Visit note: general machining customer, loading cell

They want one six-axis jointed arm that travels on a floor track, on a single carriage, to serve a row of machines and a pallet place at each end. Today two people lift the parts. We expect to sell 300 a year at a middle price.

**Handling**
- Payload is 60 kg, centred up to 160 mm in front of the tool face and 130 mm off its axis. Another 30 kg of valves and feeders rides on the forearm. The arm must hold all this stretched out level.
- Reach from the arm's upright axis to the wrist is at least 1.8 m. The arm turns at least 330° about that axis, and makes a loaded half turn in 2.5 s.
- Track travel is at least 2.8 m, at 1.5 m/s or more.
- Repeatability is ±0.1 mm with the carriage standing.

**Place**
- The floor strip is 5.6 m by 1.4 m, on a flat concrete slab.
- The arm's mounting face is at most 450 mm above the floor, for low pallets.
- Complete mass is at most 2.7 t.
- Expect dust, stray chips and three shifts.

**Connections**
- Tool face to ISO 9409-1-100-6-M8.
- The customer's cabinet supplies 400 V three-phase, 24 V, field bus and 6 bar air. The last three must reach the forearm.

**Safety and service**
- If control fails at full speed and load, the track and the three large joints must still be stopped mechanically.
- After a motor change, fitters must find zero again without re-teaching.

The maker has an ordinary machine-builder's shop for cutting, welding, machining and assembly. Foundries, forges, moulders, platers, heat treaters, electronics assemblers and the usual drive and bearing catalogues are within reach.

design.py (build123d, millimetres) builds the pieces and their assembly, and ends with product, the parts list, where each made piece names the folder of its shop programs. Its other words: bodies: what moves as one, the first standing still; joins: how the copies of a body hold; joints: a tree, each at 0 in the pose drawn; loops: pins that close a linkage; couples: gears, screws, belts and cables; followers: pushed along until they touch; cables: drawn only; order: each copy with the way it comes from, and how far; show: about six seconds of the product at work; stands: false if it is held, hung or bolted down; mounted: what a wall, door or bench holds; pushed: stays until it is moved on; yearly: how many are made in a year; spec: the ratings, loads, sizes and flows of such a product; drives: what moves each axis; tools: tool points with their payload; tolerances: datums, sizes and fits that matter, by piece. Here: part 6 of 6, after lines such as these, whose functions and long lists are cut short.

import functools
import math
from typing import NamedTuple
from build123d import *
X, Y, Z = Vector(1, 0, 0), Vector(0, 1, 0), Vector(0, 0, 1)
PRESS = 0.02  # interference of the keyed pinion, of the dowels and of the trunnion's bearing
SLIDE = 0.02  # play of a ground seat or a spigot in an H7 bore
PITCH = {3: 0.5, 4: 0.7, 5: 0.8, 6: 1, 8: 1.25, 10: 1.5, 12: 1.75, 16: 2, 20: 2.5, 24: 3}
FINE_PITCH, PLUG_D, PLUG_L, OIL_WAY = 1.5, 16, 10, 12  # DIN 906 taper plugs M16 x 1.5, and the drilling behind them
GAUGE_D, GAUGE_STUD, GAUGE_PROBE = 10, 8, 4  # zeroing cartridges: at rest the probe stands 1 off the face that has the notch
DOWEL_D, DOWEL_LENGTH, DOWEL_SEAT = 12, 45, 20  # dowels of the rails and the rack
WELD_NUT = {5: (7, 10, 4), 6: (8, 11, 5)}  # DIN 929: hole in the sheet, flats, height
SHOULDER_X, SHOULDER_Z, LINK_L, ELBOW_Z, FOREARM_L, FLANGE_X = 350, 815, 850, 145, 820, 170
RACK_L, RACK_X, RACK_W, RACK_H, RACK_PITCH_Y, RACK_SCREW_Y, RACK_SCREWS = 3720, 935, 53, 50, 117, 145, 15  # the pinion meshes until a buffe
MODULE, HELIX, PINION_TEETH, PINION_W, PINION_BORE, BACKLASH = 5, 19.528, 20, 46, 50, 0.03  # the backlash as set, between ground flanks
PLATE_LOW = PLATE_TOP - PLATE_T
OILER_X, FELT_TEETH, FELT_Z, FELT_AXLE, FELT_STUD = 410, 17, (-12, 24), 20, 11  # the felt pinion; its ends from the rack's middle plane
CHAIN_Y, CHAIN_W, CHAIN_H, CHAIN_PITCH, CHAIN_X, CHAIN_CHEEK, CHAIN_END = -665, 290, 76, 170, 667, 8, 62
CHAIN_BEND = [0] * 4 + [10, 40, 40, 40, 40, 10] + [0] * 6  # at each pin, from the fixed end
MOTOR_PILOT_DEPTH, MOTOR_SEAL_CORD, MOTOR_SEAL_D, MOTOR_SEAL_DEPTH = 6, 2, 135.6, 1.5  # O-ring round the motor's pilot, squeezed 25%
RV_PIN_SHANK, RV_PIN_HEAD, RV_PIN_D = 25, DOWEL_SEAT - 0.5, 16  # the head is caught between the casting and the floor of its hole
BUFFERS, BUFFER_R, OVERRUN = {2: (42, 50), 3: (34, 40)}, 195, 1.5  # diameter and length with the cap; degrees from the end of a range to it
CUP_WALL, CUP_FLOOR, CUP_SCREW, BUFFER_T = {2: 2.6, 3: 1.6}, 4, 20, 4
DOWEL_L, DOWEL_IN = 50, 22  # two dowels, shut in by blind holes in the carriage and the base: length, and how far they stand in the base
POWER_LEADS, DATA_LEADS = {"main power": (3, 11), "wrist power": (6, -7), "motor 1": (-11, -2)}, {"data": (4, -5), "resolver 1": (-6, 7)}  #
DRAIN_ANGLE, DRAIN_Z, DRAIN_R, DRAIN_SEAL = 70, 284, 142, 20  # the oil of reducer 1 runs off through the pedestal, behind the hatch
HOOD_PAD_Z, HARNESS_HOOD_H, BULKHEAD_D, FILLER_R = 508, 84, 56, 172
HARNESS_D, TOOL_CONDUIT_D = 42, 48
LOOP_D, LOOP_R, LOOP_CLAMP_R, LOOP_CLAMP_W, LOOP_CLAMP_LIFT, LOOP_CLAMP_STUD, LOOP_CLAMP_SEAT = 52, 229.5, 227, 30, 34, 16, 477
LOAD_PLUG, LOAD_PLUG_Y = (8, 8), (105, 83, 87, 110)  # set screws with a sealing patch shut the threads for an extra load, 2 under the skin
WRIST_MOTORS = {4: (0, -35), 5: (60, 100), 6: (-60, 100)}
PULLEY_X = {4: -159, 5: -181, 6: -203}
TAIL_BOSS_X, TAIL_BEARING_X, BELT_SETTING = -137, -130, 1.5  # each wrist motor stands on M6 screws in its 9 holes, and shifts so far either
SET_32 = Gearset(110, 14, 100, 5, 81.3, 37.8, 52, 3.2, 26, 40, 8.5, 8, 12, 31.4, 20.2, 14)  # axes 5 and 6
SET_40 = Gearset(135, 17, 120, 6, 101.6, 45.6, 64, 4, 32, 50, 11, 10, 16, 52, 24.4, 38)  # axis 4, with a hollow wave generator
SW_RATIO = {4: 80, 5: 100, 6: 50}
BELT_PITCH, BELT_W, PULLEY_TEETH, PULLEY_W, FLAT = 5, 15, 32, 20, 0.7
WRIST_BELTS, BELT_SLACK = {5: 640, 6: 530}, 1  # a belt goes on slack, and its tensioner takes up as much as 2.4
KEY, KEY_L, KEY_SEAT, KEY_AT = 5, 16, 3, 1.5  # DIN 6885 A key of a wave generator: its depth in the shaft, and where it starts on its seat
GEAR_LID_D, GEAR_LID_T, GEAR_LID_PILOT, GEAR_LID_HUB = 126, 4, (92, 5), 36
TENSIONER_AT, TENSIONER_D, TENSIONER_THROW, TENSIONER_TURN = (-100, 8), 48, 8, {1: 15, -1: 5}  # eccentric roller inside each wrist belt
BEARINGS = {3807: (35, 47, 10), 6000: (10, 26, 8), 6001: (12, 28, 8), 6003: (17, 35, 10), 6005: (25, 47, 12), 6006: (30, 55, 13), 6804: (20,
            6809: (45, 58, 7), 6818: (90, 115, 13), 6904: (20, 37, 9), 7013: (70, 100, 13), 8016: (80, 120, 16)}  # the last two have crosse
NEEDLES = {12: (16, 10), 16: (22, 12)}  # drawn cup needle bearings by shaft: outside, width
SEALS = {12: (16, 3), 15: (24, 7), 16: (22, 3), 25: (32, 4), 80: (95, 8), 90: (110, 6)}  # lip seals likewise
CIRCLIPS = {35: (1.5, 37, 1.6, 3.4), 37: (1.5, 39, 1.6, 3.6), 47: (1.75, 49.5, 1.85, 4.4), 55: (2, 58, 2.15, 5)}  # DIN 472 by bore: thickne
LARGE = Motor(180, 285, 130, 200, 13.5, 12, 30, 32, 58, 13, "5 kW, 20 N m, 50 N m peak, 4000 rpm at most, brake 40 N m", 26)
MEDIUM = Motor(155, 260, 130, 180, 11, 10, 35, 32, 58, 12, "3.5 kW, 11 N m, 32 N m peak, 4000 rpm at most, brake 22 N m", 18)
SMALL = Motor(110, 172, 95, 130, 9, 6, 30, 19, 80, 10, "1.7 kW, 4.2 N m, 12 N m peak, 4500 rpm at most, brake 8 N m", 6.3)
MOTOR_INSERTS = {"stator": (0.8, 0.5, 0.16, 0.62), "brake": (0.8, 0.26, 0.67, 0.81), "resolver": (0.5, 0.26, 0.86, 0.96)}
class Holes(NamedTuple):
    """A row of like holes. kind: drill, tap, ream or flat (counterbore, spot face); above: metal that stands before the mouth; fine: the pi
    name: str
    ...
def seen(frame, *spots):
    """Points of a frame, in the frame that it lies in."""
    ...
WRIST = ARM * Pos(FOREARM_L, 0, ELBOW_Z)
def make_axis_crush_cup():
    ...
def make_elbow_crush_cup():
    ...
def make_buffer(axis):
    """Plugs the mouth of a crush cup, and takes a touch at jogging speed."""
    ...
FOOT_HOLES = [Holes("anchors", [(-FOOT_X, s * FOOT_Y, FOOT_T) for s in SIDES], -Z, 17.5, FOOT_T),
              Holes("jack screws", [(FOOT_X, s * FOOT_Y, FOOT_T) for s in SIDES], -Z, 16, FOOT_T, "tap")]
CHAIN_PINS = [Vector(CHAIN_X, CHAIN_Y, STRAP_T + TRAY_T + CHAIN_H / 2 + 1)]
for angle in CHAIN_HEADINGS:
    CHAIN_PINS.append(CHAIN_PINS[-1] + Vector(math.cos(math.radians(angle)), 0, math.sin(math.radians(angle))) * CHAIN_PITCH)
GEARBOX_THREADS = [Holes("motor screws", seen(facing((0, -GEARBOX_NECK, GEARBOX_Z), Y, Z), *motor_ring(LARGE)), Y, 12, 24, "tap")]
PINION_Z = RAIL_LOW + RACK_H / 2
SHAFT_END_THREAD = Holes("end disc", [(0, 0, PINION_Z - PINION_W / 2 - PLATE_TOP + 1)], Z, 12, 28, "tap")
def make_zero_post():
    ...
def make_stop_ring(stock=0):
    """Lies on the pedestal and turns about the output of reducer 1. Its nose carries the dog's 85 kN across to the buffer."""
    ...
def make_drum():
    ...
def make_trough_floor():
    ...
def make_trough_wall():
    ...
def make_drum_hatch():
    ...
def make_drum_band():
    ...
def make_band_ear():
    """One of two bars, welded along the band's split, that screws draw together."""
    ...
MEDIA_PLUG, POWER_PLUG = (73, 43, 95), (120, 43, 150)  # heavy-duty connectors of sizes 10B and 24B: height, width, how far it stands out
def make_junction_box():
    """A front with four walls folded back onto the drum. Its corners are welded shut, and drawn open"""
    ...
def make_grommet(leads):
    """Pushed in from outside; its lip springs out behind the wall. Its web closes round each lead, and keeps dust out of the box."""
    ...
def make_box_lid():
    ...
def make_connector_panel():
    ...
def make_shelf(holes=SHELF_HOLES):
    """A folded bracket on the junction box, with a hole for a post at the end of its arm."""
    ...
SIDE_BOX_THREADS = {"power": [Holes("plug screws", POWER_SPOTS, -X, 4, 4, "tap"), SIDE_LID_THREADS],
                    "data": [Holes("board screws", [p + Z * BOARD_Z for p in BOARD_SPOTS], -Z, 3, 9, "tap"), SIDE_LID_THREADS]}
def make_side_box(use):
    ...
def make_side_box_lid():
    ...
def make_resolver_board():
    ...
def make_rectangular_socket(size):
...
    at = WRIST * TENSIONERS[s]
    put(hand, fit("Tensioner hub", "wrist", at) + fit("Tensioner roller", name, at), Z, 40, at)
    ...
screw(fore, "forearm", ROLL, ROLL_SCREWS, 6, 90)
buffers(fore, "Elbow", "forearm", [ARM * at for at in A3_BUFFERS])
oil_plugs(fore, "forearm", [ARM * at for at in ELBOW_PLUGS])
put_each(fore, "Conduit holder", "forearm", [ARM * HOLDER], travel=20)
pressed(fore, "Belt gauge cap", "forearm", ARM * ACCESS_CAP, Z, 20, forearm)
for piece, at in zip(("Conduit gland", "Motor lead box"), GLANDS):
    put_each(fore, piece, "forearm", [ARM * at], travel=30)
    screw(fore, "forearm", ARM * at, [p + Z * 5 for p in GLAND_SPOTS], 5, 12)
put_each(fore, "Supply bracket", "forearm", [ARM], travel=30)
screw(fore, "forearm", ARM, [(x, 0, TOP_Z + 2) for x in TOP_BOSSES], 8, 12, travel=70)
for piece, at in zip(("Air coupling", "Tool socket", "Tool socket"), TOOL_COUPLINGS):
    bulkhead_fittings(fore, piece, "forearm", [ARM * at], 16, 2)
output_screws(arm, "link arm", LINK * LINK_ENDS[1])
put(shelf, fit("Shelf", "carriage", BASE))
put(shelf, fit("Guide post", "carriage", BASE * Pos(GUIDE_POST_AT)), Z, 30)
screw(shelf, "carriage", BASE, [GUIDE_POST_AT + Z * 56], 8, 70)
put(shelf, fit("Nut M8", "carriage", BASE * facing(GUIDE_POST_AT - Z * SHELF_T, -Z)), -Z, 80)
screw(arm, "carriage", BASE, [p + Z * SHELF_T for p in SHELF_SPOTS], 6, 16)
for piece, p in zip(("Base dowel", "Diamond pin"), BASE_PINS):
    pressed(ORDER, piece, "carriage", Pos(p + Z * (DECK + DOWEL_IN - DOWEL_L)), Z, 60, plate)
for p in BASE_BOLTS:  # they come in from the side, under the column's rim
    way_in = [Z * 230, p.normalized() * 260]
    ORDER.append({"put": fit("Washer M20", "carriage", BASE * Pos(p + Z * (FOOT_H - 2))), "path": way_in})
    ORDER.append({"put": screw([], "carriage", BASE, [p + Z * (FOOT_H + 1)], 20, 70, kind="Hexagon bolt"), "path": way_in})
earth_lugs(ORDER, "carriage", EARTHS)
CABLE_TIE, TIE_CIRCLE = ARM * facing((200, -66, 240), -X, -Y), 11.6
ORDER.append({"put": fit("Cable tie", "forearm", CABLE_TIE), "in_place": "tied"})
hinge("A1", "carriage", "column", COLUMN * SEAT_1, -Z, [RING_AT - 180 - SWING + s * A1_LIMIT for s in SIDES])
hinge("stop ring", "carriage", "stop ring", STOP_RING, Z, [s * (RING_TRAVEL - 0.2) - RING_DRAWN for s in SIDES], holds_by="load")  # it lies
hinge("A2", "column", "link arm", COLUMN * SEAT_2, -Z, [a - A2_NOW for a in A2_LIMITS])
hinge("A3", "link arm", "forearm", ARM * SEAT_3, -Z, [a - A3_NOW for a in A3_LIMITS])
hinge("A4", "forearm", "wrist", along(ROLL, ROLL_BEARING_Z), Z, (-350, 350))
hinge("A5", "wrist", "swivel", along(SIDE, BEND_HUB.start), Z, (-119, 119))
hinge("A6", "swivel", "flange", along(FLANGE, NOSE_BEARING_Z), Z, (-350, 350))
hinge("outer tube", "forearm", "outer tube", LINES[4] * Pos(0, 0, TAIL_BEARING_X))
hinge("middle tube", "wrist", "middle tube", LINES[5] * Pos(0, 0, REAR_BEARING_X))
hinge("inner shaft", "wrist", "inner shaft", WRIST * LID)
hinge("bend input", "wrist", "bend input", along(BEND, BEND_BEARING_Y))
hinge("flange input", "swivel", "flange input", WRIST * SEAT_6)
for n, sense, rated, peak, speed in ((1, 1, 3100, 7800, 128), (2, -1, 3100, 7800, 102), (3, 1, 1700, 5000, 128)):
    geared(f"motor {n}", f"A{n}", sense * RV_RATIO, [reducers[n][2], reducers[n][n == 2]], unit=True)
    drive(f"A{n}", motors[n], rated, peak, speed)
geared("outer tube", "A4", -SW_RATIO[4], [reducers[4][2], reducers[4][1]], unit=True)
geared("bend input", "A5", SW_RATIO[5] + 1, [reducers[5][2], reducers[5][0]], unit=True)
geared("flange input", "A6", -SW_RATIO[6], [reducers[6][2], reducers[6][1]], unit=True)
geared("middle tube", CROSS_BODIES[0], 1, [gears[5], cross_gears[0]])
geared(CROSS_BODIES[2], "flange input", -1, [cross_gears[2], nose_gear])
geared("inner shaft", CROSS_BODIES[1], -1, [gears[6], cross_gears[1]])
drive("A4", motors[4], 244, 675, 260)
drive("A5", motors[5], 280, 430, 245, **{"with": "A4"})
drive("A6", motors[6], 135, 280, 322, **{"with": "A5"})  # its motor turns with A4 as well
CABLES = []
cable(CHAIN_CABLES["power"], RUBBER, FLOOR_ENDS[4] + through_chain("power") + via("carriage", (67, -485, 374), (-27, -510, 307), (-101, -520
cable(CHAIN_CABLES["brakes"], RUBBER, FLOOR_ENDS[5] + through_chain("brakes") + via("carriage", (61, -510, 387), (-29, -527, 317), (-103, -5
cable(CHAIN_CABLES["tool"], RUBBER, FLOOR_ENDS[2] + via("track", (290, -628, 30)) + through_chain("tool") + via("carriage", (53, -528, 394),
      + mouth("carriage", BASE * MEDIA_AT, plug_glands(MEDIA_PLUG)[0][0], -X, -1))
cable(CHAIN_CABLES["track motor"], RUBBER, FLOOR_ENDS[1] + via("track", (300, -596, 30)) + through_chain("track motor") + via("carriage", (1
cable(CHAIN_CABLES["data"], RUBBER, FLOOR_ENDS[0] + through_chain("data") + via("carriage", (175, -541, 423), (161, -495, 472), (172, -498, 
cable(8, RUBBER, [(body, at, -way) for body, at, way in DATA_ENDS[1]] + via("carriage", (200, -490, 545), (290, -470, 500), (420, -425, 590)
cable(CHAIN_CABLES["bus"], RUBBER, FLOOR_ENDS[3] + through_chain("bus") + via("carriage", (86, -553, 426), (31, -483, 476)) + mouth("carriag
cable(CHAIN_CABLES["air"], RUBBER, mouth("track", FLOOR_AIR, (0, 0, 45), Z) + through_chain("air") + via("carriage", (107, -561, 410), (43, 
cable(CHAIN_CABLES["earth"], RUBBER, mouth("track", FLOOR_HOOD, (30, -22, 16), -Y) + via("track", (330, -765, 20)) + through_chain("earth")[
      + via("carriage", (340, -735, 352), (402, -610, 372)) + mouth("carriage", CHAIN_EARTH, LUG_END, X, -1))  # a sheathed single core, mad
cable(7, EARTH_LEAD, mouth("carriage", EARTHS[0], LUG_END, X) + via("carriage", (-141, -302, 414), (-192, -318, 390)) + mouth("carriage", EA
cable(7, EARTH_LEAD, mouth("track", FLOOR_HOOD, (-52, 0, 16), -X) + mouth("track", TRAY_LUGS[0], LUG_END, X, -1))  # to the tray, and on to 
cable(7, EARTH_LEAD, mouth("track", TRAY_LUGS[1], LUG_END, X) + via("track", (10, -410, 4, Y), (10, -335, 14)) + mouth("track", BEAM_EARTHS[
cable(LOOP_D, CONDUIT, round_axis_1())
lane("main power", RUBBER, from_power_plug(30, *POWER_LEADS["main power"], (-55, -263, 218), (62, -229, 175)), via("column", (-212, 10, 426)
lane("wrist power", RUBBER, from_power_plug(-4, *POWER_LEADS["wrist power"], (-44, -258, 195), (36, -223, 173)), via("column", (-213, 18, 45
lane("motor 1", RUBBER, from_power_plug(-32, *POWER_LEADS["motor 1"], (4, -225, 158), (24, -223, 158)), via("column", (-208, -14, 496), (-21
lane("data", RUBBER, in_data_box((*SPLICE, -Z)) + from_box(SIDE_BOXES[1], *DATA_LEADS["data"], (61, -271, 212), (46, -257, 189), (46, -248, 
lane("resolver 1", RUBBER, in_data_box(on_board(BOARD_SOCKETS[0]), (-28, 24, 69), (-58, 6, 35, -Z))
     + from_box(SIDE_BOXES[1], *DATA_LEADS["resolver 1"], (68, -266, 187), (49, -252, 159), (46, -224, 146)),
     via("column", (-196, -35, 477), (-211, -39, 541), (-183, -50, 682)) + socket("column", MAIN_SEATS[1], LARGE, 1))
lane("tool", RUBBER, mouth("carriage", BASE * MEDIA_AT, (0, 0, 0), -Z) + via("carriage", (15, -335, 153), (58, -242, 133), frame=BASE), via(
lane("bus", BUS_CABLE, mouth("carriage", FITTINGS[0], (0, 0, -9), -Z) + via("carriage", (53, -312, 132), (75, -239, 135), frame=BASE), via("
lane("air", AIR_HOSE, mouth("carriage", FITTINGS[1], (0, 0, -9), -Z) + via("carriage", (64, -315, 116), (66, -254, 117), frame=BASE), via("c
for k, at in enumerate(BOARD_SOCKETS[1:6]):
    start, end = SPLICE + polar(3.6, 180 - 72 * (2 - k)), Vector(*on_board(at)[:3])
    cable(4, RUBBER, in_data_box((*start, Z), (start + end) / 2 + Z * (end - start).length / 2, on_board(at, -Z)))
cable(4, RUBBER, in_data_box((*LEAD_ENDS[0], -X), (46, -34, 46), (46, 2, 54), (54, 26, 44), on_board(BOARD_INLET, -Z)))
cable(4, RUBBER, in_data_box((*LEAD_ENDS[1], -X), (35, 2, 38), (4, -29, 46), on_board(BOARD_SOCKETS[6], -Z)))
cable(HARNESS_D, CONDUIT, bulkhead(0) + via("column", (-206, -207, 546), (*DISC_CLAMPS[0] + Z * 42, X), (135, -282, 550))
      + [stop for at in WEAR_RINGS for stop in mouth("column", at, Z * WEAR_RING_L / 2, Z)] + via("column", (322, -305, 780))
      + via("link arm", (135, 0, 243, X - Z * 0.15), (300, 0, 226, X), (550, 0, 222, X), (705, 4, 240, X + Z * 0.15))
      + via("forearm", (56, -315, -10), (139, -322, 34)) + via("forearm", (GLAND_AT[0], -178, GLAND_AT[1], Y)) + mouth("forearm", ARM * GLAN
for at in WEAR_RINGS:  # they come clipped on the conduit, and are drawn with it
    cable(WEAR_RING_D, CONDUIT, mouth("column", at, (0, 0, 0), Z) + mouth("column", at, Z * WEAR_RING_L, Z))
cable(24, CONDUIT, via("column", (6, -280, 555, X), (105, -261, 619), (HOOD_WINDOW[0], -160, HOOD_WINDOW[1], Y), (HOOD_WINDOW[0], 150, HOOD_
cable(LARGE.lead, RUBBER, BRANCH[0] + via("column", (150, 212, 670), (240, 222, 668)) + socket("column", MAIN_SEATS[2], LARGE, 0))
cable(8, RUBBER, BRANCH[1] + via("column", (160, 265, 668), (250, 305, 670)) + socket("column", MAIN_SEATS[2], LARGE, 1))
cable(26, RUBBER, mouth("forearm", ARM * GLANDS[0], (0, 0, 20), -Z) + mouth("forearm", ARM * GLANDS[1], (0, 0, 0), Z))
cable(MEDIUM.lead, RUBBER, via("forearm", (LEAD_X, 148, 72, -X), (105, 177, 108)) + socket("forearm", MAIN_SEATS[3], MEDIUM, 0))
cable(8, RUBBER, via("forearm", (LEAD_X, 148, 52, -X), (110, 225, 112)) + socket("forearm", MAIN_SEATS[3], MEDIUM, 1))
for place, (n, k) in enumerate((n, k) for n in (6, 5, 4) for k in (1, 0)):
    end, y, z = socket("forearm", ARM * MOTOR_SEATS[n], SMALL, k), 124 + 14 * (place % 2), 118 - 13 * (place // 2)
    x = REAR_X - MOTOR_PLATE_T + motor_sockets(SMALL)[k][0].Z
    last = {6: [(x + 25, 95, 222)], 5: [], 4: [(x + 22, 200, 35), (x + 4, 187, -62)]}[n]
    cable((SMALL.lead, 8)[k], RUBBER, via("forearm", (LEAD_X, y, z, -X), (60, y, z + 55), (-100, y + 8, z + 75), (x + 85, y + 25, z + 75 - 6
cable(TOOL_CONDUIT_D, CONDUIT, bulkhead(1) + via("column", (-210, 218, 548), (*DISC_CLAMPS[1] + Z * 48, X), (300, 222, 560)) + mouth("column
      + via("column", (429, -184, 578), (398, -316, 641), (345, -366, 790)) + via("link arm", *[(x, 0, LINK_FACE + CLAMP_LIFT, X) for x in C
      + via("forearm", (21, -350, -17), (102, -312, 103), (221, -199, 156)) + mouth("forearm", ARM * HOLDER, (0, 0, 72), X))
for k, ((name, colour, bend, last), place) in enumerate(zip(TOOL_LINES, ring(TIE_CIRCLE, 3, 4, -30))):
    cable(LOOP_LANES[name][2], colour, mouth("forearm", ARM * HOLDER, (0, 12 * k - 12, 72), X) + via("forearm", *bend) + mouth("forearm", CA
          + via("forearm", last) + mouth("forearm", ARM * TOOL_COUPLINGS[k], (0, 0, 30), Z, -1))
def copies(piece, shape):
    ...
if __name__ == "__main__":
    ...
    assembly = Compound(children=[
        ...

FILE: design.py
        *copies("Drain O-ring", make_o_ring(DRAIN_SEAL, MOTOR_SEAL_CORD)),  # Drain O-ring
        *copies("Stop ring", make_stop_ring()),  # Stop ring
        *copies("Drum", make_drum()),  # Drum
        *copies("Trough floor", make_trough_floor()),  # Trough floor
        *copies("Trough wall", make_trough_wall()),  # Trough wall
        *copies("Nut M10", make_nut(10)),  # Nut M10
        *copies("Zero post", make_zero_post()),  # Zero post
        *copies("Weld nut M6", make_weld_nut(6)),  # Weld nut M6
        *copies("Junction box", make_junction_box()),  # Junction box
        *copies("Weld nut M5", make_weld_nut(5)),  # Weld nut M5
        *copies("Drum hatch", make_drum_hatch()),  # Drum hatch
        *copies("Cap screw M6x6", make_cap_screw(6, 6)),  # Cap screw M6x6
        *copies("Cap screw M6x8", make_cap_screw(6, 8)),  # Cap screw M6x8
        *copies("Cap screw M6x16", make_cap_screw(6, 16)),  # Cap screw M6x16
        *copies("Drum band", make_drum_band()),  # Drum band
        *copies("Band ear", make_band_ear()),  # Band ear
        *copies("Cap screw M6x25", make_cap_screw(6, 25)),  # Cap screw M6x25
        *copies("Nut M6", make_nut(6)),  # Nut M6
        *copies("Grommet", make_grommet(POWER_LEADS)),  # Grommet
        *copies("Data grommet", make_grommet(DATA_LEADS)),  # Data grommet
        *copies("Power box", make_side_box("power")),  # Power box
        *copies("Cap screw M5x12", make_cap_screw(5, 12)),  # Cap screw M5x12
        *copies("Resolver box", make_side_box("data")),  # Resolver box
        *copies("Resolver board", make_resolver_board()),  # Resolver board
        *copies("Cap screw M3x8", make_cap_screw(3, 8)),  # Cap screw M3x8
        *copies("Data plug", make_round_plug(26, 55, 20)),  # Data plug
        *copies("Lock nut M20", make_lock_nut(20, 24)),  # Lock nut M20
        *copies("Side box lid", make_side_box_lid()),  # Side box lid
        *copies("Cap screw M4x16", make_cap_screw(4, 16)),  # Cap screw M4x16
        *copies("Box lid", make_box_lid()),  # Box lid
        *copies("Connector panel", make_connector_panel()),  # Connector panel
        *copies("Air coupling", make_round_plug(21, 30, 16)),  # Air coupling
        *copies("Tool socket", make_round_plug(20, 30, 16)),  # Tool socket
        *copies("Lock nut M16", make_lock_nut(16, 19)),  # Lock nut M16
        *copies("Power socket", make_rectangular_socket(POWER_PLUG)),  # Power socket
        *copies("Cap screw M4x10", make_cap_screw(4, 10)),  # Cap screw M4x10
        *copies("Power plug", make_rectangular_plug(POWER_PLUG)),  # Power plug
        *copies("Cap screw M4x12", make_cap_screw(4, 12)),  # Cap screw M4x12
        *copies("Supply socket", make_rectangular_socket(MEDIA_PLUG)),  # Supply socket
        *copies("Supply plug", make_rectangular_plug(MEDIA_PLUG)),  # Supply plug
        *copies("Nut M4", make_nut(4)),  # Nut M4
        *copies("Column", make_column()),  # Column
        *copies("Harness loop clamp", make_stud_clamp(LOOP_D, LOOP_CLAMP_LIFT, LOOP_CLAMP_W, 3, LOOP_CLAMP_STUD)),  # Harness loop clamp
        *copies("Main reducer case", make_main_reducer_case()),  # Main reducer case
        *copies("Main reducer output", make_main_reducer_output()),  # Main reducer output
        *copies("Main reducer input", make_main_reducer_input()),  # Main reducer input
        *copies("Reducer O-ring", make_o_ring(265, RV_SEAL_CORD)),  # Reducer O-ring
        *copies("Cap screw M12x50", make_cap_screw(12, 50)),  # Cap screw M12x50
        *copies("Cap screw M12x140", make_cap_screw(12, 140)),  # Cap screw M12x140
        *copies("Motor O-ring", make_o_ring(LARGE.pilot, MOTOR_SEAL_CORD)),  # Motor O-ring
        *copies("Cap screw M10x45", make_cap_screw(10, 45)),  # Cap screw M10x45
        *copies("Cap screw M16x55", make_cap_screw(16, 55)),  # Cap screw M16x55
        *copies("Oil plug", make_oil_plug()),  # Oil plug
        *copies("Axis crush cup", make_axis_crush_cup()),  # Axis crush cup
        *copies("Axis buffer", make_buffer(2)),  # Axis buffer
        *copies("Elbow crush cup", make_elbow_crush_cup()),  # Elbow crush cup
        *copies("Elbow buffer", make_buffer(3)),  # Elbow buffer
        *copies("Gauge cartridge", make_gauge_cartridge(GAUGES["Gauge cartridge"])),  # Gauge cartridge
        *copies("Flange gauge cartridge", make_gauge_cartridge(GAUGES["Flange gauge cartridge"])),  # Flange gauge cartridge
        *copies("Column gauge cartridge", make_gauge_cartridge(GAUGES["Column gauge cartridge"])),  # Column gauge cartridge
        *copies("Track gauge cartridge", make_gauge_cartridge(GAUGES["Track gauge cartridge"])),  # Track gauge cartridge
        *copies("Link gauge cartridge", make_gauge_cartridge(GAUGES["Link gauge cartridge"])),  # Link gauge cartridge
        *copies("Harness hood", make_harness_hood()),  # Harness hood

        *copies("Harness gland", make_bulkhead_gland(HARNESS_D)),  # Harness gland
        *copies("Bulkhead gland", make_bulkhead_gland(TOOL_CONDUIT_D)),  # Bulkhead gland
        *copies("Lock nut M56", make_lock_nut(BULKHEAD_D, 62)),  # Lock nut M56
        *copies("Cap screw M8x12", make_cap_screw(8, 12)),  # Cap screw M8x12
        *copies("Harness clamp", make_stud_clamp(HARNESS_D, 42)),  # Harness clamp
        *copies("Conduit clamp", make_stud_clamp(TOOL_CONDUIT_D, 48)),  # Conduit clamp
        *copies("Barrel clamp", make_stud_clamp(TOOL_CONDUIT_D, 72, 40)),  # Barrel clamp
        *copies("Link arm", make_link_arm()),  # Link arm
        *copies("Hard washer M10", make_sleeve_part(*WASHER[10])),  # Hard washer M10
        *copies("Cap screw M10x50", make_cap_screw(10, 50)),  # Cap screw M10x50
        *copies("Hard washer M16", make_sleeve_part(*WASHER[16])),  # Hard washer M16
        *copies("Cap screw M16x60", make_cap_screw(16, 60)),  # Cap screw M16x60
        *copies("Bridge clamp", make_bridge_clamp()),  # Bridge clamp
        *copies("Cap screw M8x25", make_cap_screw(8, 25)),  # Cap screw M8x25
        *copies("Forearm", make_forearm()),  # Forearm
        *copies("Set screw M8x8", make_set_screw(*LOAD_PLUG)),  # Set screw M8x8
        *copies("Medium motor housing", make_motor_housing(MEDIUM)),  # Medium motor housing
        *copies("Medium motor stator", make_motor_insert(MEDIUM, *MOTOR_INSERTS["stator"])),  # Medium motor stator
        *copies("Medium motor brake", make_motor_insert(MEDIUM, *MOTOR_INSERTS["brake"])),  # Medium motor brake
        *copies("Medium motor resolver", make_motor_insert(MEDIUM, *MOTOR_INSERTS["resolver"])),  # Medium motor resolver
        *copies("Medium motor rotor", make_motor_rotor(MEDIUM)),  # Medium motor rotor
        *copies("Cap screw M10x35", make_cap_screw(10, 35)),  # Cap screw M10x35
        *copies("Outer tube", make_outer_tube()),  # Outer tube
        *copies("Bearing 6006 inner ring", make_bearing_ring(6006, "inner")),  # Bearing 6006 inner ring
        *copies("Bearing 6006 outer ring", make_bearing_ring(6006, "outer")),  # Bearing 6006 outer ring
        *copies("Circlip 55", make_circlip(55)),  # Circlip 55
        *copies("Outer pulley", make_pulley(30, 6904, hub=TAIL_BEARING_X - PULLEY_X[4] - PULLEY_W)),  # Outer pulley
        *copies("Set screw M4x5", make_set_screw(*SET_SCREW)),  # Set screw M4x5
        *copies("Middle tube", make_middle_tube()),  # Middle tube
        *copies("Bearing 6804 inner ring", make_bearing_ring(6804, "inner")),  # Bearing 6804 inner ring
        *copies("Bearing 6804 outer ring", make_bearing_ring(6804, "outer")),  # Bearing 6804 outer ring
        *copies("Middle pulley", make_pulley(20, 6001, hub=PULLEY_X[4] - PULLEY_X[5] - PULLEY_W)),  # Middle pulley
        *copies("Inner shaft", make_inner_shaft()),  # Inner shaft
        *copies("Bearing 6904 inner ring", make_bearing_ring(6904, "inner")),  # Bearing 6904 inner ring
        *copies("Bearing 6904 outer ring", make_bearing_ring(6904, "outer")),  # Bearing 6904 outer ring
        *copies("Spacer 12x2", make_sleeve_part(*SPACERS["Spacer 12x2"])),  # Spacer 12x2
        *copies("Pulley", make_pulley(12)),  # Pulley
        *copies("Motor plate", make_motor_plate()),  # Motor plate
        *copies("Cap screw M8x20", make_cap_screw(8, 20)),  # Cap screw M8x20
        *copies("Small motor housing", make_motor_housing(SMALL)),  # Small motor housing
        *copies("Small motor stator", make_motor_insert(SMALL, *MOTOR_INSERTS["stator"])),  # Small motor stator
        *copies("Small motor brake", make_motor_insert(SMALL, *MOTOR_INSERTS["brake"])),  # Small motor brake
        *copies("Small motor resolver", make_motor_insert(SMALL, *MOTOR_INSERTS["resolver"])),  # Small motor resolver
        *copies("Small motor rotor", make_motor_rotor(SMALL)),  # Small motor rotor
        *copies("Motor pulley", make_pulley(SMALL.shaft, flanged=False)),  # Motor pulley
        *copies("Thick washer M6", make_sleeve_part(*THICK_WASHER)),  # Thick washer M6
        *copies("Cap screw M6x30", make_cap_screw(6, 30)),  # Cap screw M6x30
        *copies("Long motor belt", make_belt(ELBOW_Z - WRIST_MOTORS[4][1])),  # Long motor belt
        *copies("Short motor belt", make_belt(SHORT_BELT, SHORT_PHASE)),  # Short motor belt
        *copies("Sleeve", make_sleeve()),  # Sleeve
        *copies("Roll housing", make_roll_housing()),  # Roll housing
        *copies("Roll cap", make_roll_cap()),  # Roll cap
        *copies("Roll hub", make_roll_hub()),  # Roll hub
        *copies("Roll collar", make_roll_collar()),  # Roll collar
        *copies("Roll stub", make_roll_stub()),  # Roll stub
        *copies("Bend quill", make_bend_quill()),  # Bend quill
        *copies("Flange quill", make_flange_quill()),  # Flange quill
        *copies("Parallel key", make_parallel_key()),  # Parallel key
        *copies("Snap ring", make_snap_ring()),  # Snap ring
        *copies("Bearing 3807 inner ring", make_bearing_ring(3807, "inner")),  # Bearing 3807 inner ring
        *copies("Bearing 3807 outer ring", make_bearing_ring(3807, "outer")),  # Bearing 3807 outer ring
        *copies("Bearing 8016 inner ring", make_bearing_ring(8016, "inner")),  # Bearing 8016 inner ring
        *copies("Bearing 8016 outer ring", make_bearing_ring(8016, "outer")),  # Bearing 8016 outer ring
        *copies("Sleeve O-ring", make_o_ring(SET_40.outside, MOTOR_SEAL_CORD)),  # Sleeve O-ring
        *copies("Shaft seal 12", make_shaft_seal(12)),  # Shaft seal 12
        *copies("Shaft seal 15", make_shaft_seal(15)),  # Shaft seal 15
        *copies("Shaft seal 16", make_shaft_seal(16)),  # Shaft seal 16
        *copies("Shaft seal 25", make_shaft_seal(25)),  # Shaft seal 25
        *copies("Shaft seal 80", make_shaft_seal(80)),  # Shaft seal 80
        *copies("Shaft seal 90", make_shaft_seal(90)),  # Shaft seal 90
        *copies("Needle bearing 12", make_sleeve_part(12 + SLIDE, *NEEDLES[12])),  # Needle bearing 12
        *copies("Needle bearing 16", make_sleeve_part(16 + SLIDE, *NEEDLES[16])),  # Needle bearing 16
        *copies("Cap screw M6x40", make_cap_screw(6, 40)),  # Cap screw M6x40
        *copies("Cap screw M6x90", make_cap_screw(6, 90)),  # Cap screw M6x90
        *copies("Cap screw M6x35", make_cap_screw(6, 35)),  # Cap screw M6x35
        *copies("Roll reducer case", make_circular_spline(SET_40)),  # Roll reducer case
        *copies("Roll reducer output", make_flexspline(SET_40)),  # Roll reducer output
        *copies("Roll reducer input", make_wave_generator(SET_40)),  # Roll reducer input
        *copies("Wrist reducer case", make_circular_spline(SET_32)),  # Wrist reducer case
        *copies("Wrist reducer output", make_flexspline(SET_32)),  # Wrist reducer output
        *copies("Wrist reducer input", make_wave_generator(SET_32)),  # Wrist reducer input
        *copies("Cap screw M5x20", make_cap_screw(5, 20)),  # Cap screw M5x20
        *copies("Wrist body", make_wrist_body()),  # Wrist body
        *copies("Circlip 35", make_circlip(35)),  # Circlip 35
        *copies("Hard washer M6", make_sleeve_part(*WASHER[6])),  # Hard washer M6
        *copies("Spacer 20x5.5", make_sleeve_part(*SPACERS["Spacer 20x5.5"])),  # Spacer 20x5.5
        *copies("Cap screw M5x25", make_cap_screw(5, 25)),  # Cap screw M5x25
        *copies("Tube gear", make_mitre_gear(20, SHAFTS["middle tube"].bore)),  # Tube gear
        *copies("Mitre gear", make_mitre_gear(12)),  # Mitre gear
        *copies("Spacer 10x2", make_sleeve_part(*SPACERS["Spacer 10x2"])),  # Spacer 10x2
        *copies("Lid O-ring", make_o_ring(GEAR_LID_PILOT[0], MOTOR_SEAL_CORD)),  # Lid O-ring
        *copies("Gear lid", make_gear_lid()),  # Gear lid
        *copies("Bearing 6000 inner ring", make_bearing_ring(6000, "inner")),  # Bearing 6000 inner ring
        *copies("Bearing 6000 outer ring", make_bearing_ring(6000, "outer")),  # Bearing 6000 outer ring
        *copies("End cap", make_sleeve_part(0, BEARINGS[6000][1] + 2 * PRESS, LID_CAP_T)),  # End cap
        *copies("Bend buffer", make_studded(4, 10, 15, 15)),  # Bend buffer
        *copies("Swivel", make_swivel()),  # Swivel
        *copies("Flange housing", make_flange_housing()),  # Flange housing
        *copies("Flange cap", make_flange_cap()),  # Flange cap
        *copies("Flange hub", make_flange_hub()),  # Flange hub
        *copies("Flange collar", make_flange_collar()),  # Flange collar
        *copies("Bend hub", make_bend_hub()),  # Bend hub
        *copies("Bearing 7013 inner ring", make_bearing_ring(7013, "inner")),  # Bearing 7013 inner ring
        *copies("Bearing 7013 outer ring", make_bearing_ring(7013, "outer")),  # Bearing 7013 outer ring
        *copies("Bearing 6818 inner ring", make_bearing_ring(6818, "inner")),  # Bearing 6818 inner ring
        *copies("Bearing 6818 outer ring", make_bearing_ring(6818, "outer")),  # Bearing 6818 outer ring
        *copies("Bearing 6003 inner ring", make_bearing_ring(6003, "inner")),  # Bearing 6003 inner ring
        *copies("Bearing 6003 outer ring", make_bearing_ring(6003, "outer")),  # Bearing 6003 outer ring
        *copies("Nose O-ring", make_o_ring(SET_32.outside, MOTOR_SEAL_CORD)),  # Nose O-ring
        *copies("Cap screw M5x22", make_cap_screw(5, 22)),  # Cap screw M5x22
        *copies("Large washer M5", make_sleeve_part(*LARGE_WASHER)),  # Large washer M5
        *copies("Spacer 45x2", make_sleeve_part(*SPACERS["Spacer 45x2"])),  # Spacer 45x2
        *copies("Spacer 17x4", make_sleeve_part(*SPACERS["Spacer 17x4"])),  # Spacer 17x4
        *copies("Cap screw M5x18", make_cap_screw(5, 18)),  # Cap screw M5x18
        *copies("Flange stub", make_flange_stub()),  # Flange stub
        *copies("Bearing 6005 inner ring", make_bearing_ring(6005, "inner")),  # Bearing 6005 inner ring
        *copies("Bearing 6005 outer ring", make_bearing_ring(6005, "outer")),  # Bearing 6005 outer ring
        *copies("Circlip 47", make_circlip(47)),  # Circlip 47
        *copies("Flange reducer case", make_circular_spline(SET_32)),  # Flange reducer case
        *copies("Flange reducer output", make_flexspline(SET_32)),  # Flange reducer output
        *copies("Flange reducer input", make_wave_generator(SET_32)),  # Flange reducer input
        *copies("Tool flange", make_tool_flange()),  # Tool flange
        *copies("Grease nipple", make_studded(10, 8, 15, 24, 17)),  # Grease nipple
        *copies("Gauge holder", make_gauge_holder()),  # Gauge holder
        *copies("Bearing 6809 inner ring", make_bearing_ring(6809, "inner")),  # Bearing 6809 inner ring
        *copies("Bearing 6809 outer ring", make_bearing_ring(6809, "outer")),  # Bearing 6809 outer ring
        *copies("Bend bush", make_bend_bush()),  # Bend bush
        *copies("Cartridge", make_cartridge()),  # Cartridge
        *copies("Cartridge O-ring", make_o_ring(CARTRIDGE_GROOVE[0], MOTOR_SEAL_CORD)),  # Cartridge O-ring
        *copies("Cross shaft", make_cross_shaft()),  # Cross shaft
        *copies("Bearing 6001 inner ring", make_bearing_ring(6001, "inner")),  # Bearing 6001 inner ring
        *copies("Bearing 6001 outer ring", make_bearing_ring(6001, "outer")),  # Bearing 6001 outer ring
        *copies("Countersunk screw M4x12", make_countersunk_screw(4, 12)),  # Countersunk screw M4x12
        *copies("Open pulley", make_pulley(12, flanged=False)),  # Open pulley
        *copies("Bend stub", make_bend_stub()),  # Bend stub
        *copies("Bearing 6805 inner ring", make_bearing_ring(6805, "inner")),  # Bearing 6805 inner ring
        *copies("Bearing 6805 outer ring", make_bearing_ring(6805, "outer")),  # Bearing 6805 outer ring
        *copies("Circlip 37", make_circlip(37)),  # Circlip 37
        *copies("Bend belt", make_wrist_belt(5, 1)),  # Bend belt
        *copies("Flange belt", make_wrist_belt(6, -1)),  # Flange belt
        *copies("Tensioner hub", make_tensioner_hub()),  # Tensioner hub
        *copies("Tensioner roller", make_tensioner_roller()),  # Tensioner roller
        *copies("Cover gasket", make_cover_gasket()),  # Cover gasket
        *copies("Wrist cover", make_wrist_cover()),  # Wrist cover
        *copies("Conduit holder", make_stud_clamp(TOOL_CONDUIT_D, 72, 44, 17, ear=32)),  # Conduit holder
        *copies("Belt gauge cap", make_cap()),  # Belt gauge cap
        *copies("Conduit gland", make_gland("conduit")),  # Conduit gland
        *copies("Motor lead box", make_gland("leads")),  # Motor lead box
        *copies("Supply bracket", make_supply_bracket()),  # Supply bracket
        *copies("Shelf", make_shelf()),  # Shelf
        *copies("Guide post", make_sleeve_part(8.4, 20, 56)),  # Guide post
        *copies("Cap screw M8x70", make_cap_screw(8, 70)),  # Cap screw M8x70
        *copies("Base dowel", make_sleeve_part(0, 16, DOWEL_L)),  # Base dowel
        *copies("Diamond pin", make_diamond_pin()),  # Diamond pin
        *copies("Reducer diamond pin", make_reducer_pin()),  # Reducer diamond pin
        *copies("Hexagon bolt M20x70", make_hexagon_bolt(20, 70)),  # Hexagon bolt M20x70
        *copies("Earth lug", make_earth_lug()),  # Earth lug
        *copies("Cable tie", make_sleeve_part(TIE_CIRCLE + 10, TIE_CIRCLE + 13, 8)),  # Cable tie
    ])

ORANGE, GREY, BLACK = "#f2700f paint", "#64675f paint", "#1b1c1d paint"


def made(material, finish, *names):
    return {name: {"folder": name.lower().replace(" ", "_"), "material": material, "finish": finish} for name in names}


def bought(what, material, finish, grams, threads=(), **more):
    return {"bought": what, "material": material, "finish": finish, "grams": grams, **({"threads": list(threads)} if threads else {}), **more}


def tapped(rows):
    return [{"male": False, "d": row.d, "pitch": row.pitch, "from": Vector(p), "to": Vector(p) + row.way * row.depth} for row in rows for p in row.spots]


def stud(d, z0, z1):
    return [{"male": True, "d": d, "pitch": PITCH[d], "from": (0, 0, z0), "to": (0, 0, z1)}]


def fine(male, d, z0, z1):
    return [{"male": male, "d": d, "pitch": FINE_PITCH, "from": (0, 0, z0), "to": (0, 0, z1)}]


def motor_pieces(size, data):
    what = f"AC servomotor 400 V, {data.rating}, with resolver, thermistor, shaft seal and 24 V holding brake"
    parts = (("housing", "aluminium", "#2b2e2c paint", 0.24), ("stator", "copper", "copper", 0.42), ("rotor", "steel", "bright steel", 0.22),
             ("brake", "steel", "blackened steel", 0.1), ("resolver", "steel", "brass", 0.02))
    return {f"{size} motor {part}": bought(what, material, finish, round(1000 * data.kg * share), tapped([ROTOR_THREAD] * (part == "rotor" and data is not SMALL)))
            for part, material, finish, share in parts}


def chain_rolled(pitches):
    shifted = [CHAIN_BEND[k - pitches] if 0 <= k - pitches < len(LINKS) else 0 for k in range(len(LINKS))]
    return {"track": 2 * CHAIN_PITCH * pitches, **{name: new - old for k, (name, new, old) in enumerate(zip(LINKS, shifted, CHAIN_BEND)) if k not in (6, 11)}}


def pose(*angles):
    return {f"A{k + 1}": angle for k, angle in enumerate(angles)}


MAIN_REDUCER = "cycloidal reducer 185 to 1, 3100 N m, 7800 N m peak, with angular-contact main bearings, output seal, oil port, zero notch and input gear"
STRAIN_WAVE = "strain wave reducer, high-torque cup component set {}, {} to 1, {} N m mean, {} N m peak, {} rpm, rigid wave generator with keyway"
WRIST_REDUCERS = {"Roll reducer": (STRAIN_WAVE.format(40, SW_RATIO[4], 369, 675, 4000), (850, 170, 680)),  # with the grams of circular spline, cup and wave generator
                  "Wrist reducer": (STRAIN_WAVE.format(32, SW_RATIO[5], 280, 430, 4800), (445, 95, 350)),
                  "Flange reducer": (STRAIN_WAVE.format(32, SW_RATIO[6], 140, 280, 4800), (445, 95, 350))}
POWER_CONNECTOR, SUPPLY_CONNECTOR = "heavy-duty connector 24B, 500 V 35 A, bulkhead socket with latched hood", "heavy-duty connector 10B, 24 V 16 A, bulkhead socket with latched hood"
TENSIONER = f"belt tension roller {TENSIONER_D} x 18 with ball bearings, on an eccentric hub"
ANGLE_GEARBOX = "bevel planetary gearbox 10 to 1, 450 N m, sealed"
ENERGY_CHAIN = "energy chain 76 x 290, bend radius 250, with separators, end brackets and cable clamps"
CARRYING_ROLLER, SIDE_ROLLER = "stud track roller 72 x 32, eccentric collar 28, M24 x 1.5", "stud track roller 52 x 24, eccentric collar 24, M20 x 1.5"
FELT_PINION = f"felt lubricating pinion, helical, module {MODULE}, {FELT_TEETH} teeth, on a hollow axle M16"
PICK, PLACE = (-22, 52, -2, 0, 55, 90), (125, 45, 5, 35, 60, -120)

product = {
    "name": "Six-axis robot arm on a linear floor track",
    "yearly": 300,
    "pieces": {
        "Foot plate": {**made("mild steel S235", GREY, "Foot plate")["Foot plate"], "threads": tapped(FOOT_HOLES[1:])},
        **made("mild steel S235", GREY, "Beam tube", "Tube cap", "Centre strip", "Rail seat", "Rack seat", "Cover post", "Tray strap"),
        **made("mild steel S235", "#7b7e73 paint", "Rail guard", "Tray", "Tray extension"),
        **made("structural steel S355", "#7b7e73 paint", "Rail cover"),
        **made("steel C45", "bright steel", "Rail", "Cartridge", "Bend bush", "Cross shaft", "Inner shaft", "Middle tube", "Outer tube", "Roll stub", "Bend quill",
               "Roll hub", "Roll collar", "Roll cap", "Bend hub", "Flange hub", "Flange collar"),
        **made("steel C45", ORANGE, "Roll housing", "Flange housing", "Flange cap"),
        **made("ductile iron", GREY, "End stop"),
        **made("case-hardening steel 16MnCr5", "bright steel", "Bend stub", "Flange stub", "Flange quill"),
        **made("mild steel S235", ORANGE, "Carriage plate", "Stop block", "Roller bracket", "Roller bracket left", "Side block", "Chain bracket", "Jack block", "Axis crush cup", "Elbow crush cup"),
        **made("mild steel S235", "#a9a792 paint", "Robot pad"),
        **made("steel DC01", "#a9a9a0 paint", "Side sheet"),
        **made("ductile iron", ORANGE, "Base", "Column"),
        **made("mild steel S235", BLACK, "Drum", "Drum hatch", "Drum band", "Band ear", "Junction box", "Box lid", "Trough floor", "Trough wall"),
        **made("structural steel S355", BLACK, "Shelf", "Stop ring"),
        **made("mild steel S235", "zinc steel", "Pinion disc", "Gauge holder"),
        **made("rubber NBR", "black rubber", "Cover gasket"),
        **made("steel DC01", "zinc steel", "Connector panel", "Harness hood", "Supply bracket"),
        **made("aluminium A356", ORANGE, "Link arm", "Forearm", "Wrist body", "Wrist cover", "Swivel"),
        **made("aluminium 6061-T6", ORANGE, "Motor plate", "Sleeve"),
        **made("steel C45", "blackened steel", "Tool flange", "Gear lid", "Zero peg", "Zero post"),
        **made("FR4", "green", "Resolver board"),
        **motor_pieces("Large", LARGE), **motor_pieces("Medium", MEDIUM), **motor_pieces("Small", SMALL),
        "Main reducer case": bought(MAIN_REDUCER, "alloy steel", ORANGE, 17000),
        "Main reducer output": bought(MAIN_REDUCER, "alloy steel", "grey steel", 25000, tapped(RV_THREADS)),
        "Main reducer input": bought(MAIN_REDUCER, "alloy steel", "bright steel", 2100),
        **{f"{name} {part}": bought(what, "alloy steel", "bright steel", g) for name, (what, grams) in WRIST_REDUCERS.items() for part, g in zip(("case", "output", "input"), grams)},
        "Tensioner hub": bought(TENSIONER, "steel", "blackened steel", 150),
        "Tensioner roller": bought(TENSIONER, "bearing steel", "bright steel", 95),
        "Gearbox housing": bought(ANGLE_GEARBOX, "cast iron", "#333534 paint", 28000, tapped(GEARBOX_THREADS)),
        "Gearbox output": bought(ANGLE_GEARBOX, "alloy steel", "bright steel", 10000, tapped([SHAFT_END_THREAD])),
        "Gearbox input": bought(ANGLE_GEARBOX, "alloy steel", "bright steel", 2000),
        "Rack": bought(f"helical rack, module 5, hardened and ground, {RACK_L} long", "steel C45", "blackened steel", 68000),
        "Track buffer": bought("ribbed polyurethane buffer 76 x 128, stud M16", "rubber", "#77786f plastic", 700, stud(16, 0, -24)),
        "Carrying roller stud": bought(CARRYING_ROLLER, "bearing steel", "blackened steel", 480, fine(True, 24, 24, 48)),
        "Carrying roller": bought(CARRYING_ROLLER, "bearing steel", "bright steel", 700),
        "Side roller stud": bought(SIDE_ROLLER, "bearing steel", "blackened steel", 220, fine(True, 20, 22, 46)),
        "Side roller": bought(SIDE_ROLLER, "bearing steel", "bright steel", 260),
        "Rail wiper": bought("three-sided rail wiper with oiled felt", "PA6", "#cfcdbd plastic", 30),
        "Pinion": bought(f"helical pinion, module 5, {PINION_TEETH} teeth, case hardened, flanks ground to quality 6, bore {PINION_BORE} H6 with keyway", "alloy steel", "bright steel", 2400),
        "Rack oiler": bought("automatic lubricator 120 ml, M16", "PA6", "black plastic", 230, stud(16, 0, -14)),
        "Felt pinion": bought(FELT_PINION, "felt", "#cfcdbd plastic", 90),
        "Felt axle": bought(FELT_PINION, "steel", "blackened steel", 340, stud(16, PLATE_LOW - PINION_Z, PLATE_LOW - PINION_Z + FELT_STUD)),
        "Chain link": bought(ENERGY_CHAIN, "PA6-GF30", "#33363b plastic", 750),
        "Chain fixed end": bought(ENERGY_CHAIN, "PA6-GF30", "#232426 plastic", 400),
        "Chain moving end": bought(ENERGY_CHAIN, "PA6-GF30", "#232426 plastic", 400),
        "Chain cable clamp": bought(ENERGY_CHAIN, "PA6-GF30", "#232426 plastic", 250),
        "Harness loop clamp": bought(f"end clamp for corrugated conduit {LOOP_D}, with a rubber insert that grips its leads, stud M10", "steel", "zinc steel", 170, stud(10, 0, -LOOP_CLAMP_STUD)),
        **{name: bought(f"rubber sealing grommet for a 50 mm hole, 3 mm panel, its web pierced for {len(leads)} leads", "rubber", "black rubber", 12, flexible=True)
           for name, leads in (("Grommet", POWER_LEADS), ("Data grommet", DATA_LEADS))},
        "Floor anchor": bought("hexagon floor anchor M16 with collar", "steel", "zinc steel", 110),
        "Rail bolt": bought("flange bolt DIN 6921 M12x45", "steel", "zinc steel", 60, stud(12, 0, -45)),
        "Cover bolt": bought("flange bolt DIN 6921 M8x60", "steel", "zinc steel", 30, stud(8, 0, -60)),
        "Floor cable plug": bought("round cable connector M23", "zinc", "chrome", 180),
        "Floor power plug": bought("rectangular cable connector, size 16, 500 V 35 A", "aluminium", "#a9adad paint", 450),
        "Floor air coupling": bought("hose coupling for a 10 mm air hose", "brass", "brass", 70),
        "Power socket": bought(POWER_CONNECTOR, "aluminium", "#9b9d90 paint", 350),
        "Power plug": bought(POWER_CONNECTOR, "aluminium", "#9b9d90 paint", 550),
        "Supply socket": bought(SUPPLY_CONNECTOR, "aluminium", "#9b9d90 paint", 170),
        "Supply plug": bought(SUPPLY_CONNECTOR, "aluminium", "#9b9d90 paint", 230),
        "Tool socket": bought("bulkhead feed-through M12, 5 poles, 60 V 4 A, with its plug, thread M16", "brass", "brass", 40, fine(True, 16, 0, -9)),
        "Data plug": bought("round panel connector M23, 17 poles, with its plug", "zinc", "chrome", 120, fine(True, 20, 0, -9)),
        "Air coupling": bought("bulkhead air coupling M16", "brass", "brass", 50, fine(True, 16, 0, -9)),
        "Power box": bought("die-cast enclosure 150 x 156 x 74, cut out for a 24B connector", "aluminium", BLACK, 750, tapped(SIDE_BOX_THREADS["power"])),
        "Resolver box": bought("die-cast enclosure 150 x 156 x 74, with board posts and two M20 holes", "aluminium", BLACK, 750, tapped(SIDE_BOX_THREADS["data"])),
        "Side box lid": bought("enclosure lid 150 x 156 with gasket", "aluminium", BLACK, 350),
        "Reducer O-ring": {"bought": "ORING 265x3", "material": "rubber FKM"},
        "Motor O-ring": {"bought": f"ORING {LARGE.pilot}x{MOTOR_SEAL_CORD}", "material": "rubber FKM"},
        **{f"{name} O-ring": {"bought": f"ORING {bore:g}x{MOTOR_SEAL_CORD}", "material": "rubber FKM"}
           for name, bore in (("Lid", GEAR_LID_PILOT[0]), ("Sleeve", SET_40.outside), ("Nose", SET_32.outside), ("Cartridge", CARTRIDGE_GROOVE[0]))},
        **{f"Shaft seal {d}": bought(f"rotary shaft seal {d} x {outside} x {w}, FKM", "rubber FKM", "black rubber", round((outside ** 2 - d ** 2) * w / 600, 1)) for d, (outside, w) in SEALS.items()},
        **{f"Needle bearing {d}": bought(f"drawn cup needle bearing HK{d}{w}, {d} x {outside} x {w}", "bearing steel", "bright steel", round((outside ** 2 - d ** 2) * w / 235, 1))
           for d, (outside, w) in NEEDLES.items()},
        "Parallel key": bought(f"parallel key DIN6885 A {KEY} x {KEY} x {KEY_L}, steel C45", "steel C45", "bright steel", 2.9),
        "Snap ring": bought("shaft snap ring WR 35 x 1.5, groove 33.9 x 1.6", "spring steel", "blackened spring steel", 3),
        "Large washer M5": bought("large washer DIN 440, 5.5 x 18 x 2", "steel", "zinc steel", 3.6),
        "Drain O-ring": {"bought": f"ORING {DRAIN_SEAL}x{MOTOR_SEAL_CORD}", "material": "rubber FKM"},
        "End cap": bought("rubber-coated end cap 26 x 4", "rubber", "black rubber", 5),
        "Oil plug": bought("magnetic taper plug DIN 906 M16 x 1.5", "steel", "zinc steel", 13, fine(True, PLUG_D, 0, -PLUG_L)),
        "Grease nipple": bought("grease nipple M10 with screw cap", "steel", "zinc steel", 40, stud(10, 0, -8)),
        **{name: bought(f"polyurethane plug-in buffer {BUFFERS[n][0]} x {BUFFER_T}, 90 Shore A", "TPU", "#d9640f plastic", grams) for name, n, grams in (("Axis buffer", 2, 10), ("Elbow buffer", 3, 7))},
        "Bend buffer": bought("rubber buffer 15 x 15, stud M4", "rubber", "black rubber", 6, stud(4, 0, -10)),
        **{name: bought(f"zeroing gauge cartridge M10 with cap, probe {reach} long", "steel", "zinc steel", 32 + reach // 10, stud(GAUGE_D, 0, -GAUGE_STUD)) for name, reach in GAUGES.items()},
        "Harness clamp": bought("clamp for corrugated conduit 42, stud M10", "PA6", "black plastic", 60, stud(10, 0, -12)),
        "Conduit clamp": bought("clamp for corrugated conduit 48, stud M10", "PA6", "black plastic", 75, stud(10, 0, -12)),
        "Barrel clamp": bought("wide clamp for corrugated conduit 48 on a stand-off, stud M10", "PA6", "black plastic", 110, stud(10, 0, -12)),
        "Conduit holder": bought("end holder with insert for corrugated conduit 48, stud M10", "PA6", "black plastic", 190, stud(10, 0, -12)),
        "Bridge clamp": bought("bridge clamp for corrugated conduit 48", "PA6", "#34383b plastic", 130),
        "Conduit gland": bought("flanged gland for corrugated conduit 42", "PA6", "black plastic", 70),
        "Cable tie": bought("cable tie 8 wide", "PA6", "black plastic", 1, flexible=True),
        "Motor lead box": bought("flanged distributor box with keyed motor and resolver sockets, 500 V 16 A", "PA6", "black plastic", 400),
        "Belt gauge cap": bought("ribbed hole plug 36", "LDPE", "black plastic", 15),
        "Guide post": bought("spacer sleeve 20 x 56, bore 8.4", "steel", "blackened steel", 110),
        "Bonding strip": bought("earth bonding strip for cable tray, 21 mm2", "copper", "tin", 18),
        "Earth lug": bought("ring terminal M8, 16 mm2", "copper", "tin", 9),
        **{name: bought(f"bulkhead gland M56 for corrugated conduit {d}", "PA6", "black plastic", 30, fine(True, BULKHEAD_D, 0, -8))
           for name, d in (("Harness gland", HARNESS_D), ("Bulkhead gland", TOOL_CONDUIT_D))},
        **{f"Lock nut M{d}": bought(f"gland lock nut M{d} x 1.5", "brass", "nickel", grams, fine(False, d, 0, 4)) for d, grams in ((16, 4), (20, 6), (BULKHEAD_D, 29))},
        **{f"Weld nut M{d}": bought(f"hexagon weld nut DIN 929 M{d}", "mild steel", BLACK, d - 2, tapped([Holes("thread", [(0, 0, 0)], Z, d, height)]))
           for d, (*_, height) in WELD_NUT.items()},
        "Base dowel": {"bought": "ISO2338 16x50"},
        "Dowel": {"bought": f"ISO2338 {DOWEL_D}x{DOWEL_LENGTH}"},
        **{f"Hard washer M{d}": bought(f"hardened washer 300 HV, {bore} x {outside} x {t}", "steel", "blackened steel", round((outside ** 2 - bore ** 2) * t / 162, 1))
           for d in (6, 10, 16) for bore, outside, t in [WASHER[d]]},
        "Thick washer M6": bought("thick washer DIN 7349, 6.4 x 17 x 3", "steel", "zinc steel", 4.6),
        "Diamond pin": bought("diamond locating pin 16 m6 x 50, hardened and ground", "bearing steel", "bright steel", 70),
        "Reducer diamond pin": bought(f"diamond locating pin, head {RV_PIN_D} f7 x {RV_PIN_HEAD}, shank {DOWEL_D} m6 x {RV_PIN_SHANK}, hardened and ground", "bearing steel", "bright steel", 40),
        **{f"Set screw M{d}x{length}": {"bought": f"ISO4026 M{d}x{length}", "finish": "blackened steel"} for d, length in (SET_SCREW, LOAD_PLUG)},

        **{f"Circlip {bore}": bought(f"bore circlip DIN 472 {bore} x {t}, groove {groove} x {width}", "spring steel", "blackened spring steel", round(bore * t / 15, 1))
           for bore, (t, groove, width, _) in CIRCLIPS.items()},
        **{name: bought(f"ground spacer ring {bore} x {outside} x {length}", "steel", "bright steel", round((outside ** 2 - bore ** 2) * length / 162, 1))
           for name, (bore, outside, length) in SPACERS.items()},
        **{name: bought(f"timing pulley HTD 5M, 32 teeth, 15 mm belt, {form}, bored {bore} N7 with a flat", "steel", "blackened steel", grams, tapped([PULLEY_THREAD] * (bore == SMALL.shaft)))
           for name, form, bore, grams in (("Outer pulley", "with flanges and hub", 30, 205), ("Middle pulley", "with flanges", 20, 240), ("Pulley", "with flanges", 12, 275),
                                           ("Open pulley", "no flanges", 12, 255), ("Motor pulley", "no flanges", 19, 230))},
        **{name: bought(f"timing belt HTD 5M, 15 wide, endless, {length} long", "rubber", "black rubber", round(length / 20), flexible=True)
           for name, length in (("Long motor belt", 520), ("Short motor belt", 310), ("Bend belt", WRIST_BELTS[5]), ("Flange belt", WRIST_BELTS[6]))},
        **{name: bought(f"hardened mitre gear, module 2, 20 teeth, bored {bore} N7 with a flat", "alloy steel", "bright steel", grams)
           for name, bore, grams in (("Tube gear", 20, 75), ("Mitre gear", 12, 110))},
        **{f"Bearing {size} {part} ring": {"bought": f"BEARING {size}"} for size in (6000, 6005, 6804) for part in ("inner", "outer")},  # open, in the gears' grease
        **{f"Bearing {size} {part} ring": bought("{} {}, {} x {} x {}".format(kind, size, *BEARINGS[size]), "bearing steel", "bright steel", round(share * grams))
           for kind, sizes in (("sealed ball bearing", {6001: 22, 6003: 39, 6006: 116, 6805: 22, 6809: 40, 6818: 280, 6904: 37}), ("sealed double-row ball bearing", {3807: 45}),
                               ("crossed roller bearing", {7013: 350, 8016: 700}))
           for size, grams in sizes.items() for part, share in (("inner", 0.37), ("outer", 0.63))},
        **{f"Nut M{d}": {"bought": f"ISO4032 M{d}", "finish": "zinc steel"} for d in (4, 6, 8, 10, 16)},
        **{f"Thin nut M{d}": {"bought": f"ISO4035 M{d}x{FINE_PITCH}", "finish": "zinc steel"} for d in (20, 24)},
        **{f"Washer M{d}": {"bought": f"ISO7089 M{d}", "finish": "zinc steel"} for d in (20, 24)},
        **SCREWS, **{name: {**SCREWS[name], "finish": ORANGE} for name in PAINTED_OVER}},
    "bodies": BODIES,
    "joins": JOINS,
    "joints": JOINTS,
    "loops": [{"between": [LINKS[-1], "carriage"], "at": CHAIN_PINS[-1], "axis": Y}],
    "couples": COUPLES,
    "followers": [{"joint": "stop ring", "between": [stop_ring, turret], "pushed": True}],
    "drives": DRIVES,
    "tools": [{"on": flange, "at": seen(WRIST, (FLANGE_X, 0, 0))[0], "payload_kg": 60}],
    # The controller stands in a cabinet of its own; its leads and the air hose end at the six plugs on the tray.
    # 400 V three-phase from seven servo amplifiers: 13 A (32 A peak) each to the track motor and motors 1 and 2, 8 A (24 A) to motor 3, 3.8 A (11 A) each to motors 4 to 6.
    #   Track motor: its own lead through the chain. Motors 1 to 6: the 26 power cable to the power plug, then three leads in the drum's loop: motor 1 (4 x 2.5 mm2),
    #   main power for motors 2 and 3 (4 x 2.5 and 4 x 1.5) and wrist power (12 x 1); the last two go on in the harness conduit.
    # 24 V, 6 A from the controller's brake output: the seven holding brakes, by a pair in each motor lead, and by the second lead of the power plug.
    # 24 V, 0.5 A by the data cable: the resolver board, which gathers the seven resolvers and thermistors by the thin lead at each motor.
    # For the tool, each by a line of its own through the chain, the drum's loop and the tool conduit to the bracket on the forearm:
    #   24 V, 4 A from the supply plug to a socket; the field bus from socket to socket; air at 6 bar from coupling to coupling.
    # The stop button on the controller's pendant drops the amplifiers' contactor and the brake output.
    # Green and yellow leads of 16 mm2 run from the floor plug's earth to the tray and the beam, and through the chain to the carriage and on to the arm; a copper strip bonds the tray's extension.
    # The cabinet has the breakers; each amplifier shuts off on its motor's thermistor, and the board has a fuse of its own. Every motor lead has an earth core.
    "cables": CABLES,
    "order": ORDER,
    "show": [{"move": {**chain_rolled(-1), **pose(*PICK)}, "seconds": 1.3},
             {"move": {**chain_rolled(0), **pose(0, 15, -5, 0, 20, 45)}, "seconds": 0.7, "steady": True},
             {"move": {**chain_rolled(1), **pose(45, 10, -10, 60, -20, 0)}, "seconds": 0.5, "steady": True},
             {"move": {**chain_rolled(2), **pose(90, 20, -5, 60, 15, -60)}, "seconds": 0.5, "steady": True},
             {"move": {**chain_rolled(3), **pose(*PLACE)}, "seconds": 0.7, "steady": True},
             {"move": {**chain_rolled(2), **pose(90, 20, -10, 0, -65, 0)}, "seconds": 0.8, "steady": True},
             {"move": {**chain_rolled(1), **pose(45, 5, -10, -45, -30, 90)}, "seconds": 0.6, "steady": True},
             {"move": {**chain_rolled(0), **pose(0, 0, 0, 0, 0, 0)}, "seconds": 0.7, "steady": True}],
    "tolerances": {"together": [["Rail seat", "Rail"], ["Rack seat", "Rail"]]},
    "stands": False,
    "mounted": anchors + straps,
    "spec": {"grams": 2410000,  # an estimate: 4.74 m of beam at 300 kg a metre, the carriage with 320 kg, the arm with 665 kg
             "volts": 400,
             "mates": [[flange, "PCD 100"]]},
}
